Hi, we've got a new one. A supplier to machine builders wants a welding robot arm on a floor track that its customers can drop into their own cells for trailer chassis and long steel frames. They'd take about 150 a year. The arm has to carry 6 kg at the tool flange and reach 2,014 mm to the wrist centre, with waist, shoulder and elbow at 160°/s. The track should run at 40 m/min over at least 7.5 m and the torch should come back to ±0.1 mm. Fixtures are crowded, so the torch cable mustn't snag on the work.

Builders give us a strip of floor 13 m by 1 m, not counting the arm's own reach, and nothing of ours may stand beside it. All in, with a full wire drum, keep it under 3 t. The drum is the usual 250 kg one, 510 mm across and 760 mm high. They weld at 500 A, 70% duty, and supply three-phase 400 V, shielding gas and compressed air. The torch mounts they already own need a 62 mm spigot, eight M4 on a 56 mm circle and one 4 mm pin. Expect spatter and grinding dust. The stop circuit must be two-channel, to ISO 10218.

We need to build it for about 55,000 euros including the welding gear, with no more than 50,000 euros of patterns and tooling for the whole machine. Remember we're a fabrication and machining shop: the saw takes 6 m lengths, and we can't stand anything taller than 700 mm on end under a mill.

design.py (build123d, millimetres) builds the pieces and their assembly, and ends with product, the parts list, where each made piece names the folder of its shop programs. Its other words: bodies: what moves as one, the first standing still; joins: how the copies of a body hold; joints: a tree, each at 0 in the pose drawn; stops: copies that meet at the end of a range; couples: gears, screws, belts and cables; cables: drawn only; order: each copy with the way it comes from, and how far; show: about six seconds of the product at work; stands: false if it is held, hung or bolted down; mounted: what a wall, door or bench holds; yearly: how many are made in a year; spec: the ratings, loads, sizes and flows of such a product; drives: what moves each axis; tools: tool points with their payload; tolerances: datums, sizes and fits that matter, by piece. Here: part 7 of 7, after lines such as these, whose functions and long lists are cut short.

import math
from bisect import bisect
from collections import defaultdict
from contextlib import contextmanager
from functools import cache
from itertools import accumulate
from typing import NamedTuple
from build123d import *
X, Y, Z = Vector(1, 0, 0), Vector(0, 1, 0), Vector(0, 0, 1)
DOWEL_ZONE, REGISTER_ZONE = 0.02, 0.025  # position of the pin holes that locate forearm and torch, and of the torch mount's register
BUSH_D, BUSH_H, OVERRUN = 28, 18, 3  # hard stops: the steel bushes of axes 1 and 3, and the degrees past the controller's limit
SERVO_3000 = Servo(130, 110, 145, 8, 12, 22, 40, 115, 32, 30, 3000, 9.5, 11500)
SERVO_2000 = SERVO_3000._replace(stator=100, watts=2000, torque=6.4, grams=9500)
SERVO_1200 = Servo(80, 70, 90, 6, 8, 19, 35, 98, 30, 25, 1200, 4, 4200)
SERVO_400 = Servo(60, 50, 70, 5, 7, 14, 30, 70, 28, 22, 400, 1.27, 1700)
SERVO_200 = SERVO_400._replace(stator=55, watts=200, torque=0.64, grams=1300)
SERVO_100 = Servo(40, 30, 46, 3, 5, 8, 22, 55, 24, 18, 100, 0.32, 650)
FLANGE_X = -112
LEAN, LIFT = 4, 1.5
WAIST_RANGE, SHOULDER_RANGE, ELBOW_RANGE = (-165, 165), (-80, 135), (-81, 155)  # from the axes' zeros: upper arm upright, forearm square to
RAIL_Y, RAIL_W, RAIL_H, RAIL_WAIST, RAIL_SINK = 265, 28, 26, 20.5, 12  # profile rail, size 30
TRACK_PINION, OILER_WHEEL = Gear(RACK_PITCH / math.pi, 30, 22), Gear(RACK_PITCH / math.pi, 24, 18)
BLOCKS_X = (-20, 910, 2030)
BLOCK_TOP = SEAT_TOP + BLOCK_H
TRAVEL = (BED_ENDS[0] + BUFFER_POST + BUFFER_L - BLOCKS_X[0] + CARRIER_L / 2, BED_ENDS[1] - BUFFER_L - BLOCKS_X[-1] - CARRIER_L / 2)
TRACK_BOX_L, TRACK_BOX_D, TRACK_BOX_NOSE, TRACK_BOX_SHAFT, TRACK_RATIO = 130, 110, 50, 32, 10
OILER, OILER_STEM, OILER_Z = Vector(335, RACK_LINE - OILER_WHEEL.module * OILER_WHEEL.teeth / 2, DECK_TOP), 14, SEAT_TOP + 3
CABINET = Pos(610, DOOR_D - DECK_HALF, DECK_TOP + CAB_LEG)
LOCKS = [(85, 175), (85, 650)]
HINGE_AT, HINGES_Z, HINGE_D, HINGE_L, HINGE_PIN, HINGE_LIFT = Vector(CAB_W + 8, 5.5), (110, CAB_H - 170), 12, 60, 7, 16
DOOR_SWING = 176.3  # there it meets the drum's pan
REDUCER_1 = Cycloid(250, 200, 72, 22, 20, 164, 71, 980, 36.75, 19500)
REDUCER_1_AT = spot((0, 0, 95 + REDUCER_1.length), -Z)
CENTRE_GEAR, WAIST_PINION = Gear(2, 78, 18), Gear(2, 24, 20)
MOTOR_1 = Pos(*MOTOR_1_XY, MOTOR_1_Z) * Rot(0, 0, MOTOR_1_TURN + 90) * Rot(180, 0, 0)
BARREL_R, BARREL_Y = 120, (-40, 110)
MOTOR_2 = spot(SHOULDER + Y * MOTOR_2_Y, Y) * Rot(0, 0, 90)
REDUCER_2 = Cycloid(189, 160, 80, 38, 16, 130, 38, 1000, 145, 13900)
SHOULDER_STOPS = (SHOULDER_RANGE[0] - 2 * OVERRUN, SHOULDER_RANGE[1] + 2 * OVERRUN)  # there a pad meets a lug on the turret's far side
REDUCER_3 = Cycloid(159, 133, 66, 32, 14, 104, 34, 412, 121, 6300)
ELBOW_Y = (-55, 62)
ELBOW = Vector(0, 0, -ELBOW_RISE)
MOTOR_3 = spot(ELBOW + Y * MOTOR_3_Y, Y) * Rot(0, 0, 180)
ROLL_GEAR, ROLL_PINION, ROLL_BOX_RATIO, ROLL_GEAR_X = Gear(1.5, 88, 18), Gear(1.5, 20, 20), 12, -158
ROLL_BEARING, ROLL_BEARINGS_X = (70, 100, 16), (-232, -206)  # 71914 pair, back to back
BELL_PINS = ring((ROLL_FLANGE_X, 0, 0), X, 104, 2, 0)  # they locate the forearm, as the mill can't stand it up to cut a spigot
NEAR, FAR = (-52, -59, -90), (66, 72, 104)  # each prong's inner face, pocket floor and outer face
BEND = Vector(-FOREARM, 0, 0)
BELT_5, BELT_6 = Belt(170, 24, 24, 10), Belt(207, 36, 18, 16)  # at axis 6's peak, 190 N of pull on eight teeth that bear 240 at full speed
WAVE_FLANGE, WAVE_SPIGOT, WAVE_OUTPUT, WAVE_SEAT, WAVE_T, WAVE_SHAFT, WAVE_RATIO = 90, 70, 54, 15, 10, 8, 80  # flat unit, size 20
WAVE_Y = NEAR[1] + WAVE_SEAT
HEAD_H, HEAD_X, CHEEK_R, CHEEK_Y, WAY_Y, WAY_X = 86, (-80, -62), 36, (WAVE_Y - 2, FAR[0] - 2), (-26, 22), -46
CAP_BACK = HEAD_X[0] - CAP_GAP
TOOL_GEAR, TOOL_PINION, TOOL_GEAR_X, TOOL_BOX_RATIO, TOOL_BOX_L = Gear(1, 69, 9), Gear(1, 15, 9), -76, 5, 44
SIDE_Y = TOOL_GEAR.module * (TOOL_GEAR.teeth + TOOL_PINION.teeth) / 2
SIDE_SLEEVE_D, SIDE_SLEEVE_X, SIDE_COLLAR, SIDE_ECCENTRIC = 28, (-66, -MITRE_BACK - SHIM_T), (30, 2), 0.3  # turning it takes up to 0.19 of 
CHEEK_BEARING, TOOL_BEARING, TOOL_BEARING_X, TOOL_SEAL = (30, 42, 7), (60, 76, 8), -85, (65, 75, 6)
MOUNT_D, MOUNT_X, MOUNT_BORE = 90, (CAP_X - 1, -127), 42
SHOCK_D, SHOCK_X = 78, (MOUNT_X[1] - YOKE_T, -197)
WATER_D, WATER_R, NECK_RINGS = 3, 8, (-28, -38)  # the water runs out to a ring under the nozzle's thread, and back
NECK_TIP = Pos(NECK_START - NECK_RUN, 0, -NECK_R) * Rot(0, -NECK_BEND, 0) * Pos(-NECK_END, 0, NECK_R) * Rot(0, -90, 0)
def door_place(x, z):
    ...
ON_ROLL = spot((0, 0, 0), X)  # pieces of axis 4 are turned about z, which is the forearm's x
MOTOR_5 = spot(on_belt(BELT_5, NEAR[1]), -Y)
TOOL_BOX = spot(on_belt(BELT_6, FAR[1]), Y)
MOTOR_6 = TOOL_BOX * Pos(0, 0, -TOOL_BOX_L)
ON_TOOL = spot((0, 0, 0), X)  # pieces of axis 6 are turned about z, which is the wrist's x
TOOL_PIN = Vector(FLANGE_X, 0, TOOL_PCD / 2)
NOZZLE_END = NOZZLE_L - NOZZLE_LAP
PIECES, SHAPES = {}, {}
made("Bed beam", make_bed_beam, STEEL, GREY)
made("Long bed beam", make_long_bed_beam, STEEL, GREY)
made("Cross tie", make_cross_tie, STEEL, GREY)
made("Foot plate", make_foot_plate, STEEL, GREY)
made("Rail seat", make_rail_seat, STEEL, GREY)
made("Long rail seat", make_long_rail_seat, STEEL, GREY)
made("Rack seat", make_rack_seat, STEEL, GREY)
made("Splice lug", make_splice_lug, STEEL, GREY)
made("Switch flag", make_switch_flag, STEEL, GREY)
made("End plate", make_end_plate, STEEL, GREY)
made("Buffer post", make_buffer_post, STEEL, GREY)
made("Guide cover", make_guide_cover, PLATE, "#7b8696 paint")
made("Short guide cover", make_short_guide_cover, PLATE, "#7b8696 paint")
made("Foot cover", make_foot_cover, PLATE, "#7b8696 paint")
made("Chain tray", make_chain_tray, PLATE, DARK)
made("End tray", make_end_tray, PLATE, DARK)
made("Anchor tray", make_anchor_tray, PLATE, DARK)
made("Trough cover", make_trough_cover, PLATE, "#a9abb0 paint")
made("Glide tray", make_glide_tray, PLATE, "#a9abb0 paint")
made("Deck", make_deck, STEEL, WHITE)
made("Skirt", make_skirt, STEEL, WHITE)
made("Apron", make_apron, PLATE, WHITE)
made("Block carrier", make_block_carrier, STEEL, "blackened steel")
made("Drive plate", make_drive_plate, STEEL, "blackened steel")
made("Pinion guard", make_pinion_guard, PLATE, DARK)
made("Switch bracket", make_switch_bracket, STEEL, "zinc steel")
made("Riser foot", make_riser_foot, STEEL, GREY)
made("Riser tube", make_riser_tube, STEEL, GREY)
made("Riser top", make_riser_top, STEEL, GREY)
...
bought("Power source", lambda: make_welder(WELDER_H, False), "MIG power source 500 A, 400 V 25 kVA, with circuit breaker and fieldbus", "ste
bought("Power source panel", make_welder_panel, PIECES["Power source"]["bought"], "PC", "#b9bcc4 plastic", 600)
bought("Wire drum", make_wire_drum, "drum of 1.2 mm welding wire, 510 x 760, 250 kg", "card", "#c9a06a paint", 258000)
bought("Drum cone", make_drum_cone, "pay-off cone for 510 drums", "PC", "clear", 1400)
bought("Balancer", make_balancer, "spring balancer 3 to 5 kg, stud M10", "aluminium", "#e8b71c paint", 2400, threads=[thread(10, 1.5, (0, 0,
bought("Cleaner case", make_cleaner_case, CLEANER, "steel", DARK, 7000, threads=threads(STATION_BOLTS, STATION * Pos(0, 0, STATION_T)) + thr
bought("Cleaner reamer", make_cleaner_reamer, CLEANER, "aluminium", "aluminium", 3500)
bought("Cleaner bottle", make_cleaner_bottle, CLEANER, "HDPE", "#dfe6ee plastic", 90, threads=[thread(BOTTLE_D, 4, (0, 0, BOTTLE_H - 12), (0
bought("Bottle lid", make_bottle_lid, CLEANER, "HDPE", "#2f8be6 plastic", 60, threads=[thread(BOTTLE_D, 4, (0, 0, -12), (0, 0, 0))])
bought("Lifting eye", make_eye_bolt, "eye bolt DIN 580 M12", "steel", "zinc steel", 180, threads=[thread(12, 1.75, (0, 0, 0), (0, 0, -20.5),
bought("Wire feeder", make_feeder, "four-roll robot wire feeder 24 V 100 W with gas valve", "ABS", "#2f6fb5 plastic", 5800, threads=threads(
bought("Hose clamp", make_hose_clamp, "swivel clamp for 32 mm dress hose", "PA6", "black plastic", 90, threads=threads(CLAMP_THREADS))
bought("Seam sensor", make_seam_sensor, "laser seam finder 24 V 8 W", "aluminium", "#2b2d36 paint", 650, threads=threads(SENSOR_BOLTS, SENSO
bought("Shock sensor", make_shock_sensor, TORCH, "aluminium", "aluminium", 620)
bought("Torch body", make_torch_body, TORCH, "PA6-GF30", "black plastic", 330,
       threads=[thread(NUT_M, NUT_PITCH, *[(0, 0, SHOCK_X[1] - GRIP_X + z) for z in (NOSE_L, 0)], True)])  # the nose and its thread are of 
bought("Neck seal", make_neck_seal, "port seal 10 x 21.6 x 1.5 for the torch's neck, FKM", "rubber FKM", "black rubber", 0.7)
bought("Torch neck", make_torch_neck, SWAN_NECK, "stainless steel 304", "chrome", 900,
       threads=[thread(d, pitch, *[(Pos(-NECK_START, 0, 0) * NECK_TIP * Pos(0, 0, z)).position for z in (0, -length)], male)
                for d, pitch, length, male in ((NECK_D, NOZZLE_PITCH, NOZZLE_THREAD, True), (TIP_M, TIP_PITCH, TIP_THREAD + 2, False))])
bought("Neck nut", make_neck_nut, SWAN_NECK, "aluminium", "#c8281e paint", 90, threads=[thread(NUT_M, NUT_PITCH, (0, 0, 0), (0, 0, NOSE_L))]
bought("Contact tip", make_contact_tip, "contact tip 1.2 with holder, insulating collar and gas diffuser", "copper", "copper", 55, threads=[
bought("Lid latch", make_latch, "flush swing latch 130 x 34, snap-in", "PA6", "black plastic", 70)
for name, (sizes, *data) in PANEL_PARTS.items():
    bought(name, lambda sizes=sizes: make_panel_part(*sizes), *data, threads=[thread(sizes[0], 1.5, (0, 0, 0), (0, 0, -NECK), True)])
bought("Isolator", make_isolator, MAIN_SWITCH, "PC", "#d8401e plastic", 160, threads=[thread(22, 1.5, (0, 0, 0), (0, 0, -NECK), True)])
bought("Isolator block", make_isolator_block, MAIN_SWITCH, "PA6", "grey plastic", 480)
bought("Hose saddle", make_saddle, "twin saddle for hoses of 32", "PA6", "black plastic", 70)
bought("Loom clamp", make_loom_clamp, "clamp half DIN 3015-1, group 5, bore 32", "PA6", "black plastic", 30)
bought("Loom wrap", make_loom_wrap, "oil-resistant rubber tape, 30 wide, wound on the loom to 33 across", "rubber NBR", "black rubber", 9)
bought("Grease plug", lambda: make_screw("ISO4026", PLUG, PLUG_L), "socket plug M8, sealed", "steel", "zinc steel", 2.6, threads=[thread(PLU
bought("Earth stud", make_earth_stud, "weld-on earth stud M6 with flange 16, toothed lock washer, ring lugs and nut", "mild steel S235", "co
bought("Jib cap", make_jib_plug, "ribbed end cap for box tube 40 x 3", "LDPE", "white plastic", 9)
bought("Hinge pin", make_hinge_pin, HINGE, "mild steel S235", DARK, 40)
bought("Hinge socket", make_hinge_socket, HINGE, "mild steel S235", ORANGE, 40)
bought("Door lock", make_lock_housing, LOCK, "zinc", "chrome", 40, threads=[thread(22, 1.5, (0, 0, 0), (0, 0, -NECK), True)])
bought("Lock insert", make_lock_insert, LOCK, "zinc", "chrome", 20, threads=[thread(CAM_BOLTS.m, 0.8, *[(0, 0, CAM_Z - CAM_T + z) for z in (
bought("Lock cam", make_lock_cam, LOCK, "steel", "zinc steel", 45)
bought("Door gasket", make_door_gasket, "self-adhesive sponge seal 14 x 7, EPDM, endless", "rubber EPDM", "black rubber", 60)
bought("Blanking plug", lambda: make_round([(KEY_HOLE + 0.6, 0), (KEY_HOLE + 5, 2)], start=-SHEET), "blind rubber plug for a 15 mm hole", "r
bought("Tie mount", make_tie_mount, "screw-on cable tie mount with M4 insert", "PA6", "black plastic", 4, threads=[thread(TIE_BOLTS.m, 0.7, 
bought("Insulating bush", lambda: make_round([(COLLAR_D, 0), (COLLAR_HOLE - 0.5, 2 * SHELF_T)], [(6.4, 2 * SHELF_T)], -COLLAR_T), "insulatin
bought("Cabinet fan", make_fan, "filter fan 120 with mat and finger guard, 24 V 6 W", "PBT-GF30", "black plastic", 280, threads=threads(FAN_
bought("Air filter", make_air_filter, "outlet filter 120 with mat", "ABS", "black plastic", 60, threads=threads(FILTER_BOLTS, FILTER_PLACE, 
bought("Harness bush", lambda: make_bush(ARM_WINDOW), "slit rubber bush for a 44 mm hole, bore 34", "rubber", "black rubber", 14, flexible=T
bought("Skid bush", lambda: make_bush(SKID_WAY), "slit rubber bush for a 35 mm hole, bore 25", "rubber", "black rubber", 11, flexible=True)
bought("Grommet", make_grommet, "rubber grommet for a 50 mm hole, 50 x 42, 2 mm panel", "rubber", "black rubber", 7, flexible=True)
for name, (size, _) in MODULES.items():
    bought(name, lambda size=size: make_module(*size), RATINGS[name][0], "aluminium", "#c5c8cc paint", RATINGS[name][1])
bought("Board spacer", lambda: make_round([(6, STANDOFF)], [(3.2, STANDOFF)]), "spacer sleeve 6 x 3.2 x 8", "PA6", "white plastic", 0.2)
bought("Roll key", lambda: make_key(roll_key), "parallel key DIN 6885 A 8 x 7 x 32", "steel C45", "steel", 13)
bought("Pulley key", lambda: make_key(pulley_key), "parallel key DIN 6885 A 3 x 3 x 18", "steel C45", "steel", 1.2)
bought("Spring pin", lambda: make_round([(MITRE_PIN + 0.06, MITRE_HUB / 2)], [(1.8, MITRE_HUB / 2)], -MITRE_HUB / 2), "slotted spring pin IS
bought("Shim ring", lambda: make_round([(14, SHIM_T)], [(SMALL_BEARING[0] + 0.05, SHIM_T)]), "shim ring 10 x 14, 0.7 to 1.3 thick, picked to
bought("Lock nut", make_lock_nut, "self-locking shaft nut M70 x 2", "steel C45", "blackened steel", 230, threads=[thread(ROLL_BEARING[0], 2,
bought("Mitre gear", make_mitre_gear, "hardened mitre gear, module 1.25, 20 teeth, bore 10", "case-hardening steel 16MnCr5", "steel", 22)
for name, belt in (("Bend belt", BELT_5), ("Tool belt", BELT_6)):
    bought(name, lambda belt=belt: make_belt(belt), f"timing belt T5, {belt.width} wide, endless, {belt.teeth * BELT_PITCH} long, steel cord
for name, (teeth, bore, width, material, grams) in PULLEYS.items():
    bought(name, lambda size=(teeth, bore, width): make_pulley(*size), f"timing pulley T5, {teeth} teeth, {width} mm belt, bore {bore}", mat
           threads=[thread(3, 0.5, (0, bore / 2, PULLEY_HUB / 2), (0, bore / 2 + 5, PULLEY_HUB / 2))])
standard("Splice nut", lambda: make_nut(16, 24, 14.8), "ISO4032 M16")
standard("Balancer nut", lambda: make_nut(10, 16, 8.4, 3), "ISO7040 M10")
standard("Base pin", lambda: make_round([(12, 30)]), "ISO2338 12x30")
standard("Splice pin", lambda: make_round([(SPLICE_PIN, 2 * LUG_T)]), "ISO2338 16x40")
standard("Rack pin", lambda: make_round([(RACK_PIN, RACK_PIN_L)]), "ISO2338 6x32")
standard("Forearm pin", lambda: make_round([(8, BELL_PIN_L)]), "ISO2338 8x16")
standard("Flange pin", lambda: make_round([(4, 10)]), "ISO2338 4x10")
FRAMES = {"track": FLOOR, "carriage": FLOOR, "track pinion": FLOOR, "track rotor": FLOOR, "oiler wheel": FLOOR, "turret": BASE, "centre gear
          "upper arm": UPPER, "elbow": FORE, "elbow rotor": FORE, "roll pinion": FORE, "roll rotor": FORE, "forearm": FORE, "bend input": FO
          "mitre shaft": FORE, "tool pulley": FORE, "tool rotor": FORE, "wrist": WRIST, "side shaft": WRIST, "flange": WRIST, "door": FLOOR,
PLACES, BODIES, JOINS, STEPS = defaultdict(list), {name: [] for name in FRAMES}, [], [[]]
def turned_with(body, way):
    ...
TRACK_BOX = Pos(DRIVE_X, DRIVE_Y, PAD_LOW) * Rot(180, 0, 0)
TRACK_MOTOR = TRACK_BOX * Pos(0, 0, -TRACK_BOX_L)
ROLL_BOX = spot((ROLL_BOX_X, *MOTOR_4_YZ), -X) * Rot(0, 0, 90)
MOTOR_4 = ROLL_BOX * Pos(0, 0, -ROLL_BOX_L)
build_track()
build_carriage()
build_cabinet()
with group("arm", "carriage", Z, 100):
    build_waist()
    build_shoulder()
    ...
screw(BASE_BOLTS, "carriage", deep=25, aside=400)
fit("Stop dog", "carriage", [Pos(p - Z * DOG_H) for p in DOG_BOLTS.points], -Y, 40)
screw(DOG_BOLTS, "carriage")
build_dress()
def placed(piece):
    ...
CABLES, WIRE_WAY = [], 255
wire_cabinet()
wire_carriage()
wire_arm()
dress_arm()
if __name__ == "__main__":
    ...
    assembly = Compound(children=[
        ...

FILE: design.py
        *placed("Foot cover"),  # Foot cover
        *placed("Chain tray"),  # Chain tray
        *placed("End tray"),  # End tray
        *placed("Anchor tray"),  # Anchor tray
        *placed("Trough cover"),  # Trough cover
        *placed("Glide tray"),  # Glide tray
        *placed("Deck"),  # Deck
        *placed("Skirt"),  # Skirt
        *placed("Apron"),  # Apron
        *placed("Block carrier"),  # Block carrier
        *placed("Drive plate"),  # Drive plate
        *placed("Pinion guard"),  # Pinion guard
        *placed("Switch bracket"),  # Switch bracket
        *placed("Riser foot"),  # Riser foot
        *placed("Riser tube"),  # Riser tube
        *placed("Riser top"),  # Riser top
        *placed("Stop dog"),  # Stop dog
        *placed("Outrigger beam"),  # Outrigger beam
        *placed("Outrigger post"),  # Outrigger post
        *placed("Station plate"),  # Station plate
        *placed("Junction box"),  # Junction box
        *placed("Junction floor"),  # Junction floor
        *placed("Junction roof"),  # Junction roof
        *placed("Junction lid"),  # Junction lid
        *placed("Cable duct"),  # Cable duct
        *placed("Cabinet shell"),  # Cabinet shell
        *placed("Side panel"),  # Side panel
        *placed("Cabinet roof"),  # Cabinet roof
        *placed("Cabinet floor"),  # Cabinet floor
        *placed("Cabinet skid"),  # Cabinet skid
        *placed("Panel post"),  # Panel post
        *placed("Mounting panel"),  # Mounting panel
        *placed("Cabinet door"),  # Cabinet door
        *placed("Pendant hook"),  # Pendant hook
        *placed("Brake board"),  # Brake board
        *placed("Drum pan"),  # Drum pan
        *placed("Mast foot"),  # Mast foot
        *placed("Mast"),  # Mast
        *placed("Mast cap"),  # Mast cap
        *placed("Jib"),  # Jib
        *placed("Jib boss"),  # Jib boss
        *placed("Base"),  # Base
        *placed("Plug plate"),  # Plug plate
        *placed("Battery board"),  # Battery board
        *placed("Cable sleeve"),  # Cable sleeve
        *placed("Loom clamp"),  # Loom clamp
        *placed("Loom wrap"),  # Loom wrap
        *placed("Loom bracket"),  # Loom bracket
        *placed("Turret"),  # Turret
        *placed("Waist pinion"),  # Waist pinion
        *placed("Upper arm"),  # Upper arm
        *placed("Stop pad"),  # Stop pad
        *placed("Stop bush"),  # Stop bush
        *placed("Elbow housing"),  # Elbow housing
        *placed("Roll cartridge"),  # Roll cartridge
        *placed("Roll shaft"),  # Roll shaft
        *placed("Roll gear"),  # Roll gear
        *placed("Roll pinion"),  # Roll pinion
        *placed("Eccentric cup"),  # Eccentric cup
        *placed("Post foot"),  # Post foot
        *placed("Hose post"),  # Hose post
        *placed("Hose bar"),  # Hose bar
        *placed("Feeder shelf"),  # Feeder shelf
        *placed("Feeder insulator"),  # Feeder insulator
        *placed("Forearm"),  # Forearm
        *placed("Near cover"),  # Near cover
        *placed("Far cover"),  # Far cover
        *placed("Bend motor plate"),  # Bend motor plate
        *placed("Tool motor plate"),  # Tool motor plate
        *placed("Trunnion"),  # Trunnion
        *placed("Mitre shaft"),  # Mitre shaft
        *placed("Wrist body"),  # Wrist body
        *placed("Pilot cap"),  # Pilot cap
        *placed("Cable guide"),  # Cable guide
        *placed("Wrist cap"),  # Wrist cap
        *placed("Tool flange"),  # Tool flange
        *placed("Tool gear"),  # Tool gear
        *placed("Side sleeve"),  # Side sleeve
        *placed("Side shaft"),  # Side shaft
        *placed("Torch mount"),  # Torch mount
        *placed("Sensor yoke"),  # Sensor yoke
        *placed("Sensor plate"),  # Sensor plate
        *placed("Gas nozzle"),  # Gas nozzle
        *placed("Guide rail"),  # Guide rail
        *placed("Long guide rail"),  # Long guide rail
        *placed("Guide block"),  # Guide block
        *placed("Rack"),  # Rack
        *placed("Track pinion"),  # Track pinion
        *placed("Rack oiler"),  # Rack oiler
        *placed("Oiler wheel"),  # Oiler wheel
        *placed("Levelling anchor"),  # Levelling anchor
        *placed("End buffer"),  # End buffer
        *placed("Chain lower run"),  # Chain lower run
        *placed("Chain upper run"),  # Chain upper run
        *placed("Strain relief"),  # Strain relief
        *placed("Cooler"),  # Cooler
        *placed("Power source"),  # Power source
        *placed("Power source panel"),  # Power source panel
        *placed("Wire drum"),  # Wire drum
        *placed("Drum cone"),  # Drum cone
        *placed("Balancer"),  # Balancer
        *placed("Cleaner case"),  # Cleaner case
        *placed("Cleaner reamer"),  # Cleaner reamer
        *placed("Cleaner bottle"),  # Cleaner bottle
        *placed("Bottle lid"),  # Bottle lid
        *placed("Lifting eye"),  # Lifting eye
        *placed("Wire feeder"),  # Wire feeder
        *placed("Hose clamp"),  # Hose clamp
        *placed("Seam sensor"),  # Seam sensor
        *placed("Shock sensor"),  # Shock sensor
        *placed("Torch body"),  # Torch body
        *placed("Neck seal"),  # Neck seal
        *placed("Torch neck"),  # Torch neck
        *placed("Neck nut"),  # Neck nut
        *placed("Contact tip"),  # Contact tip
        *placed("Lid latch"),  # Lid latch
        *placed("Power lamp"),  # Power lamp
        *placed("Emergency stop"),  # Emergency stop
        *placed("Pendant socket"),  # Pendant socket
        *placed("Cabinet gland"),  # Cabinet gland
        *placed("Floor gland"),  # Floor gland
        *placed("Power socket"),  # Power socket
        *placed("Harness socket"),  # Harness socket
        *placed("Encoder socket"),  # Encoder socket
        *placed("Track switch"),  # Track switch
        *placed("Gas socket"),  # Gas socket
        *placed("Isolator"),  # Isolator
        *placed("Isolator block"),  # Isolator block
        *placed("Hose saddle"),  # Hose saddle
        *placed("Grease plug"),  # Grease plug
        *placed("Earth stud"),  # Earth stud
        *placed("Jib cap"),  # Jib cap
        *placed("Hinge pin"),  # Hinge pin
        *placed("Hinge socket"),  # Hinge socket
        *placed("Door lock"),  # Door lock
        *placed("Lock insert"),  # Lock insert
        *placed("Lock cam"),  # Lock cam
        *placed("Door gasket"),  # Door gasket
        *placed("Blanking plug"),  # Blanking plug
        *placed("Tie mount"),  # Tie mount
        *placed("Insulating bush"),  # Insulating bush
        *placed("Cabinet fan"),  # Cabinet fan
        *placed("Air filter"),  # Air filter
        *placed("Harness bush"),  # Harness bush
        *placed("Skid bush"),  # Skid bush
        *placed("Grommet"),  # Grommet
        *placed("Servo drive 3 kW"),  # Servo drive 3 kW
        *placed("Servo drive 1.5 kW"),  # Servo drive 1.5 kW
        *placed("Motion controller"),  # Motion controller
        *placed("Power supply"),  # Power supply
        *placed("Safety relay"),  # Safety relay
        *placed("Contactor"),  # Contactor
        *placed("Mains filter"),  # Mains filter
        *placed("Braking resistor"),  # Braking resistor
        *placed("Circuit breaker"),  # Circuit breaker
        *placed("Fuse module"),  # Fuse module
        *placed("Terminal strip"),  # Terminal strip
        *placed("Welder contactor"),  # Welder contactor
        *placed("Encoder battery"),  # Encoder battery
        *placed("Board spacer"),  # Board spacer
        *placed("Roll key"),  # Roll key
        *placed("Pulley key"),  # Pulley key
        *placed("Spring pin"),  # Spring pin
        *placed("Shim ring"),  # Shim ring
        *placed("Lock nut"),  # Lock nut
        *placed("Mitre gear"),  # Mitre gear
        *placed("Bend belt"),  # Bend belt
        *placed("Tool belt"),  # Tool belt
        *placed("Driven pulley"),  # Driven pulley
        *placed("Motor pulley"),  # Motor pulley
        *placed("Mitre pulley"),  # Mitre pulley
        *placed("Small pulley"),  # Small pulley
        *placed("Splice nut"),  # Splice nut
        *placed("Balancer nut"),  # Balancer nut
        *placed("Base pin"),  # Base pin
        *placed("Splice pin"),  # Splice pin
        *placed("Rack pin"),  # Rack pin
        *placed("Forearm pin"),  # Forearm pin
        *placed("Flange pin"),  # Flange pin
        *placed("Screw M16x60"),  # Screw M16x60
        *placed("Screw M8x25"),  # Screw M8x25
        *placed("Screw M6x25"),  # Screw M6x25
        *placed("Screw M6x16"),  # Screw M6x16
        *placed("Button screw M6x10"),  # Button screw M6x10
        *placed("Screw M8x28"),  # Screw M8x28
        *placed("Button screw M5x12"),  # Button screw M5x12
        *placed("Panel nut M18"),  # Panel nut M18
        *placed("Track gearbox case"),  # Track gearbox case
        *placed("Track gearbox output"),  # Track gearbox output
        *placed("Track gearbox sun"),  # Track gearbox sun
        *placed("Set screw M8x10"),  # Set screw M8x10
        *placed("Washer M10"),  # Washer M10
        *placed("Screw M10x35"),  # Screw M10x35
        *placed("Screw M10x25"),  # Screw M10x25
        *placed("Servo 2000 W stator"),  # Servo 2000 W stator
        *placed("Servo 2000 W rotor"),  # Servo 2000 W rotor
        *placed("Servo 2000 W brake"),  # Servo 2000 W brake
        *placed("Servo 2000 W encoder"),  # Servo 2000 W encoder
        *placed("Washer M8"),  # Washer M8
        *placed("Screw M8x12"),  # Screw M8x12
        *placed("Screw M6x20"),  # Screw M6x20
        *placed("Screw M6x12"),  # Screw M6x12
        *placed("Screw M12x40"),  # Screw M12x40
        *placed("Screw M6x45"),  # Screw M6x45
        *placed("Clinch nut M4"),  # Clinch nut M4
        *placed("Button screw M4x8"),  # Button screw M4x8
        *placed("Screw M10x30"),  # Screw M10x30
        *placed("Screw M12x45"),  # Screw M12x45
        *placed("Screw M8x20"),  # Screw M8x20
        *placed("Screw M8x16"),  # Screw M8x16
        *placed("Screw M4x8"),  # Screw M4x8
        *placed("Screw M3x14"),  # Screw M3x14
        *placed("Button screw M4x10"),  # Button screw M4x10
        *placed("Panel nut M22"),  # Panel nut M22
        *placed("Panel nut M40"),  # Panel nut M40
        *placed("Panel nut M63"),  # Panel nut M63
        *placed("Button screw M5x10"),  # Button screw M5x10
        *placed("Lip seal 56 in 72"),  # Lip seal 56 in 72
        *placed("Waist reducer case"),  # Waist reducer case
        *placed("Waist reducer carrier"),  # Waist reducer carrier
        *placed("Waist reducer centre gear"),  # Waist reducer centre gear
        *placed("O-ring 195"),  # O-ring 195
        *placed("Screw M10x40"),  # Screw M10x40
        *placed("Screw M5x14"),  # Screw M5x14
        *placed("Set screw M6x8"),  # Set screw M6x8
        *placed("Panel nut M34"),  # Panel nut M34
        *placed("Panel nut M28"),  # Panel nut M28
        *placed("Screw M4x12"),  # Screw M4x12
        *placed("Shoulder reducer case"),  # Shoulder reducer case
        *placed("Shoulder reducer carrier"),  # Shoulder reducer carrier
        *placed("O-ring 155"),  # O-ring 155
        *placed("Screw M8x30"),  # Screw M8x30
        *placed("Shoulder reducer input"),  # Shoulder reducer input
        *placed("Servo 3000 W stator"),  # Servo 3000 W stator
        *placed("Servo 3000 W rotor"),  # Servo 3000 W rotor
        *placed("Servo 3000 W brake"),  # Servo 3000 W brake
        *placed("Servo 3000 W encoder"),  # Servo 3000 W encoder
        *placed("Set screw M5x6"),  # Set screw M5x6
        *placed("Screw M8x22"),  # Screw M8x22
        *placed("Elbow reducer case"),  # Elbow reducer case
        *placed("Elbow reducer carrier"),  # Elbow reducer carrier
        *placed("O-ring 128"),  # O-ring 128
        *placed("Elbow reducer input"),  # Elbow reducer input
        *placed("Servo 1200 W stator"),  # Servo 1200 W stator
        *placed("Servo 1200 W rotor"),  # Servo 1200 W rotor
        *placed("Servo 1200 W brake"),  # Servo 1200 W brake
        *placed("Servo 1200 W encoder"),  # Servo 1200 W encoder
        *placed("Angular contact bearing 70x100x16 outer"),  # Angular contact bearing 70x100x16 outer
        *placed("Angular contact bearing 70x100x16 inner"),  # Angular contact bearing 70x100x16 inner
        *placed("Lip seal 90 in 110"),  # Lip seal 90 in 110
        *placed("Screw M6x55"),  # Screw M6x55
        *placed("Lip seal 65 in 80"),  # Lip seal 65 in 80
        *placed("Roll gearbox case"),  # Roll gearbox case
        *placed("Roll gearbox output"),  # Roll gearbox output
        *placed("Roll gearbox sun"),  # Roll gearbox sun
        *placed("Screw M5x16"),  # Screw M5x16
        *placed("Set screw M4x5"),  # Set screw M4x5
        *placed("Washer M4"),  # Washer M4
        *placed("Screw M4x16"),  # Screw M4x16
        *placed("Servo 400 W stator"),  # Servo 400 W stator
        *placed("Servo 400 W rotor"),  # Servo 400 W rotor
        *placed("Servo 400 W brake"),  # Servo 400 W brake
        *placed("Servo 400 W encoder"),  # Servo 400 W encoder
        *placed("Bend reducer housing"),  # Bend reducer housing
        *placed("Bend reducer output"),  # Bend reducer output
        *placed("Bend reducer wave generator"),  # Bend reducer wave generator
        *placed("Set screw M3x5"),  # Set screw M3x5
        *placed("Screw M3x16"),  # Screw M3x16
        *placed("Screw M5x20"),  # Screw M5x20
        *placed("Ball bearing 8x16x5 outer"),  # Ball bearing 8x16x5 outer
        *placed("Ball bearing 8x16x5 inner"),  # Ball bearing 8x16x5 inner
        *placed("Ball bearing 10x22x6 outer"),  # Ball bearing 10x22x6 outer
        *placed("Ball bearing 10x22x6 inner"),  # Ball bearing 10x22x6 inner
        *placed("Lip seal 65 in 75"),  # Lip seal 65 in 75
        *placed("Crossed roller bearing 60x76x8 outer"),  # Crossed roller bearing 60x76x8 outer
        *placed("Crossed roller bearing 60x76x8 inner"),  # Crossed roller bearing 60x76x8 inner
        *placed("Lip seal 45 in 52"),  # Lip seal 45 in 52
        *placed("Screw M5x30"),  # Screw M5x30
        *placed("Set screw M5x10"),  # Set screw M5x10
        *placed("Ball bearing 30x42x7 outer"),  # Ball bearing 30x42x7 outer
        *placed("Ball bearing 30x42x7 inner"),  # Ball bearing 30x42x7 inner
        *placed("Screw M3x10"),  # Screw M3x10
        *placed("Servo 200 W stator"),  # Servo 200 W stator
        *placed("Servo 200 W rotor"),  # Servo 200 W rotor
        *placed("Servo 200 W brake"),  # Servo 200 W brake
        *placed("Servo 200 W encoder"),  # Servo 200 W encoder
        *placed("Screw M5x12"),  # Screw M5x12
        *placed("Tool gearbox case"),  # Tool gearbox case
        *placed("Tool gearbox output"),  # Tool gearbox output
        *placed("Tool gearbox sun"),  # Tool gearbox sun
        *placed("Servo 100 W stator"),  # Servo 100 W stator
        *placed("Servo 100 W rotor"),  # Servo 100 W rotor
        *placed("Servo 100 W brake"),  # Servo 100 W brake
        *placed("Servo 100 W encoder"),  # Servo 100 W encoder
        *placed("Screw M3x12"),  # Screw M3x12
        *placed("Button screw M4x14"),  # Button screw M4x14
        *placed("Screw M16x50"),  # Screw M16x50
        *placed("Screw M10x50"),  # Screw M10x50
        *placed("Washer M6"),  # Washer M6
        *placed("Screw M6x35"),  # Screw M6x35
        *placed("Screw M5x22"),  # Screw M5x22
        *placed("Screw M5x25"),  # Screw M5x25
    ])


def point(body, p):
    return (FRAMES[body] * Pos(p)).position


def hinge(name, on, moves, at, axis, span=None, **more):
    """at and axis are given in the frame of the body that moves."""
    return {"name": name, "type": "hinge", "on": on, "moves": moves, "at": point(moves, at), "axis": turned_with(moves, axis), **({"range": span} if span else {}), **more}


def couple(follows, drive, ratio, follower, driver, **more):
    return {"follows": follows, "drive": drive, **({"ratio": ratio} if ratio else {}), "between": [follower, driver], **more}

def drive(joint, servo, number, ratio, speed, limit=math.inf, **more):
    """The motor's torque through its gearing at 80%, or what its reducer or belt is rated for; 2.5 times that at the peak."""
    rated = round(min(servo.torque * ratio * 0.8, limit))
    return {"joint": joint, "by": [f"Servo {servo.watts} W {part}-{number}" for part in ("stator", "rotor")], "rated": rated, "peak": round(2.5 * rated), "speed": speed, "brake": True, **more}


def tool_bearing_seat(face, floor):
    """The seat's depth is held so close that the cap always bears on the ring."""
    r = TOOL_BEARING[1] / 2
    return {"datums": [(face, 0, r + 3), ((face + floor) / 2, 0, r)], "features": [{"at": (floor, 0, r - 1), "place": 0.03}]}


def dowelled(face, way, seats, at=Location()):
    """face: a point on the joint's face; way: into the piece; seats: each locating hole's mouth and its zone of position."""
    def local(p):
        return (at.inverse() * Pos(p)).position

    return {"datums": [local(face)], "features": [{"at": local(mouth + way * 2), "position": zone} for mouth, zone in seats]}


BELL_FACE, BELL_SEATS = BELL_PINS[0].rotate(Axis.X, 90), [(p, DOWEL_ZONE) for p in BELL_PINS]
TOOL_FACE = TOOL_PIN.rotate(Axis.X, 180)
TOLERANCES = {
    "Roll shaft": dowelled(BELL_FACE, X, BELL_SEATS, ON_ROLL),
    "Forearm": dowelled(BELL_FACE, -X, BELL_SEATS),
    "Wrist body": tool_bearing_seat(HEAD_X[0], TOOL_BEARING_X + TOOL_BEARING[2]),
    "Wrist cap": tool_bearing_seat(CAP_BACK, TOOL_BEARING_X),
    "Tool flange": dowelled(TOOL_FACE, X, [(TOOL_PIN, DOWEL_ZONE)], ON_TOOL),
    "Torch mount": dowelled(TOOL_FACE, -X, [(TOOL_PIN, DOWEL_ZONE), (X * MOUNT_X[0], REGISTER_ZONE)], ON_TOOL),
}

TRACK_RADIUS = TRACK_PINION.module * TRACK_PINION.teeth / 2
WAIST_STAGE, ROLL_STAGE, TOOL_STAGE = CENTRE_GEAR.teeth / WAIST_PINION.teeth, ROLL_GEAR.teeth / ROLL_PINION.teeth, TOOL_GEAR.teeth / TOOL_PINION.teeth

product = {
    "name": "Rail-mounted seven-axis arc welding robot",
    "yearly": 150,
    "pieces": PIECES,
    "bodies": BODIES,
    "joins": JOINS,
    "joints": [
        {"name": "track", "type": "slide", "on": "track", "moves": "carriage", "at": [BLOCKS_X[1], RAIL_Y, BLOCK_TOP], "axis": [1, 0, 0], "range": TRAVEL},
        hinge("waist", "carriage", "turret", REDUCER_1_AT.position - Z * 36, Z, WAIST_RANGE),
        # the shoulder has its whole range once the arm faces the work; where it leans back over the cabinet, the controller stops it 15 degrees sooner
        hinge("shoulder", "turret", "upper arm", Y * BARREL_Y[1], -Y, [limit - LEAN for limit in SHOULDER_RANGE], after={"waist": 90}),
        hinge("elbow", "upper arm", "elbow", ELBOW + Y * ELBOW_Y[1], Y, [limit - LIFT for limit in ELBOW_RANGE]),
        hinge("roll", "elbow", "forearm", X * ROLL_BEARINGS_X[1], X, [-180, 180]),
        # for the bend's last degrees, the controller turns the seam sensor away from the forearm
        hinge("bend", "forearm", "wrist", Y * WAVE_Y, Y, [-130, 130]),
        # with the sensor's hose on, the controller keeps roll and flange together within one turn each way, which takes 785 of the hose's 870
        hinge("flange", "wrist", "flange", X * TOOL_BEARING_X, X, [-360, 360]),
        hinge("track pinion", "carriage", "track pinion", TRACK_BOX.position, Z),
        hinge("track rotor", "carriage", "track rotor", TRACK_MOTOR.position, Z),
        hinge("oiler wheel", "carriage", "oiler wheel", Vector(OILER.X, OILER.Y, OILER_Z + OILER_WHEEL.width / 2), Z),
        hinge("centre gear", "turret", "centre gear", REDUCER_1_AT.position, Z),
        hinge("waist rotor", "turret", "waist rotor", MOTOR_1.position, Z),
        hinge("shoulder rotor", "turret", "shoulder rotor", MOTOR_2.position, -Y),
        hinge("elbow rotor", "elbow", "elbow rotor", MOTOR_3.position, Y),
        hinge("roll pinion", "elbow", "roll pinion", ROLL_BOX.position, X),
        hinge("roll rotor", "elbow", "roll rotor", MOTOR_4.position, X),
        hinge("bend input", "forearm", "bend input", BEND + Y * (NEAR[1] - WAVE_T), Y),
        hinge("bend rotor", "forearm", "bend rotor", MOTOR_5.position, Y),
        hinge("side shaft", "wrist", "side shaft", Vector(SIDE_SLEEVE_X[0], SIDE_Y, 0), X),
        hinge("mitre shaft", "wrist", "mitre shaft", BEND + Y * FAR[0], Y),  # its outer bearing is in the forearm, on axis 5; its angle is counted from the wrist
        hinge("tool pulley", "forearm", "tool pulley", TOOL_BOX.position, Y),
        hinge("tool rotor", "forearm", "tool rotor", MOTOR_6.position, Y),
        hinge("door", "carriage", "door", CABINET.position + HINGE_AT + Z * (HINGES_Z[0] + HINGE_L * 0.7), Z, [0, DOOR_SWING], after={"lower lock": 90, "upper lock": 90}, holds_by="hand", lifts_off=True),
        *[hinge(lock, "door", lock, (CABINET * door_place(*LOCKS[k])).position, -Y, [0, 90], holds_by=[f"Door lock-{k + 1}", f"Lock insert-{k + 1}"]) for k, lock in enumerate(("lower lock", "upper lock"))],
    ],
    "stops": [{"joint": "track", "at": TRAVEL[0], "between": ["Block carrier-1", "End buffer-1"]}, {"joint": "track", "at": TRAVEL[1], "between": ["Block carrier-5", "End buffer-3"]},
              {"joint": "door", "at": 0, "between": ["Door gasket-1", "Cabinet shell-1"]}, {"joint": "door", "at": DOOR_SWING, "between": ["Cabinet door-1", "Drum pan-1"]},
              *[{"joint": "waist", "at": limit + way * OVERRUN, "between": ["Stop bush-1", "Base-1"]} for limit, way in zip(WAIST_RANGE, (-1, 1))],
              *[{"joint": "shoulder", "at": angle - LEAN, "between": [pad, "Turret-1"]} for angle, pad in zip(SHOULDER_STOPS, ("Stop pad-2", "Stop pad-1"))],
              *[{"joint": "elbow", "at": limit + way * OVERRUN - LIFT, "between": ["Stop bush-2", "Upper arm-1"]} for limit, way in zip(ELBOW_RANGE, (-1, 1))]],
    "couples": [
        couple("track pinion", "track", math.degrees(1 / TRACK_RADIUS), "Track pinion-1", "Rack-5", unit=True),
        couple("oiler wheel", "track", math.degrees(2 / (OILER_WHEEL.module * OILER_WHEEL.teeth)), "Oiler wheel-1", "Rack-5", unit=True),
        couple("track rotor", "track pinion", TRACK_RATIO, "Track gearbox sun-1", "Track gearbox output-1", unit=True),
        couple("centre gear", "waist", -REDUCER_1.ratio, "Waist reducer centre gear-1", "Waist reducer carrier-1", unit=True),
        couple("waist rotor", "centre gear", -WAIST_STAGE, "Waist pinion-1", "Waist reducer centre gear-1"),
        couple("shoulder rotor", "shoulder", REDUCER_2.ratio, "Shoulder reducer input-1", "Shoulder reducer carrier-1", unit=True),
        couple("elbow rotor", "elbow", -REDUCER_3.ratio, "Elbow reducer input-1", "Elbow reducer carrier-1", unit=True),
        couple("roll pinion", "roll", -ROLL_STAGE, "Roll pinion-1", "Roll gear-1"),
        couple("roll rotor", "roll pinion", ROLL_BOX_RATIO, "Roll gearbox sun-1", "Roll gearbox output-1", unit=True),
        couple("bend input", "bend", -WAVE_RATIO, "Bend reducer wave generator-1", "Bend reducer output-1", unit=True),
        couple("bend rotor", "bend input", None, "Motor pulley-1", "Driven pulley-1", belt="Bend belt-1"),
        couple("side shaft", "flange", -TOOL_STAGE, "Side shaft-1", "Tool gear-1"),
        couple("mitre shaft", "side shaft", 1, "Mitre gear-2", "Mitre gear-1"),
        couple("tool pulley", "mitre shaft", None, "Small pulley-1", "Mitre pulley-1", belt="Tool belt-1"),
        couple("tool rotor", "tool pulley", TOOL_BOX_RATIO, "Tool gearbox sun-1", "Tool gearbox output-1", unit=True),
    ],
    # at full stretch with torch and payload, reaching 160 degrees a second in 0.4 s takes the shoulder to about 2,000 N m and the elbow to 550; the track's 1,150 kg at 1 m/s2 take 1,350 N
    "drives": [
        drive("track", SERVO_2000, 1, TRACK_RATIO * 1000 / TRACK_RADIUS, 667),
        drive("waist", SERVO_2000, 2, REDUCER_1.ratio * WAIST_STAGE, 160, REDUCER_1.torque),
        drive("shoulder", SERVO_3000, 1, REDUCER_2.ratio, 160, REDUCER_2.torque),
        drive("elbow", SERVO_1200, 1, REDUCER_3.ratio, 160, REDUCER_3.torque),
        drive("roll", SERVO_400, 1, ROLL_BOX_RATIO * ROLL_STAGE, 300),
        drive("bend", SERVO_200, 1, WAVE_RATIO, 300, 24),
        drive("flange", SERVO_100, 1, TOOL_BOX_RATIO * TOOL_STAGE * BELT_6.driven / BELT_6.driver, 500, 10, **{"with": "bend"}),
    ],
    "tools": [{"on": "Tool flange-1", "at": point("flange", X * FLANGE_X), "payload_kg": 6}],
    "cables": CABLES,
    "order": STEPS[0],
    "tolerances": TOLERANCES,
    "show": [
        {"move": {"waist": -75, "shoulder": 22, "elbow": -30, "bend": -45}, "seconds": 1.5},
        {"move": {"track": 900, "roll": 25, "flange": 40}, "seconds": 2, "steady": True},
        {"move": {"track": 0, "shoulder": -10, "elbow": 10, "roll": -30, "bend": 40, "flange": -90, "waist": 90}, "seconds": 2},
        {"move": {"waist": 0, "shoulder": 0, "elbow": 0, "roll": 0, "bend": 0, "flange": 0}, "seconds": 1.5},
    ],
    "stands": False,
    "mounted": [f"Levelling anchor-{k + 1}" for k in range(len(PLACES["Levelling anchor"]))],
    "spec": {
        "grams": 2400000,
        "volts": 400,
        "flows": [{"of": "argon", "bar": 0.2, "in": point("flange", (SHOCK_X[1] - 8, 0, 0)), "out": point("flange", (NECK_TIP * Pos(0, 6.5, NOZZLE_END - 6)).position), "bore": 2},
                  {"of": "water", "bar": 3, "in": point("flange", (SHOCK_X[1] - 8, WATER_R, 0)), "out": point("flange", (SHOCK_X[1] - 8, -WATER_R, 0)), "bore": 2}],
    },
}
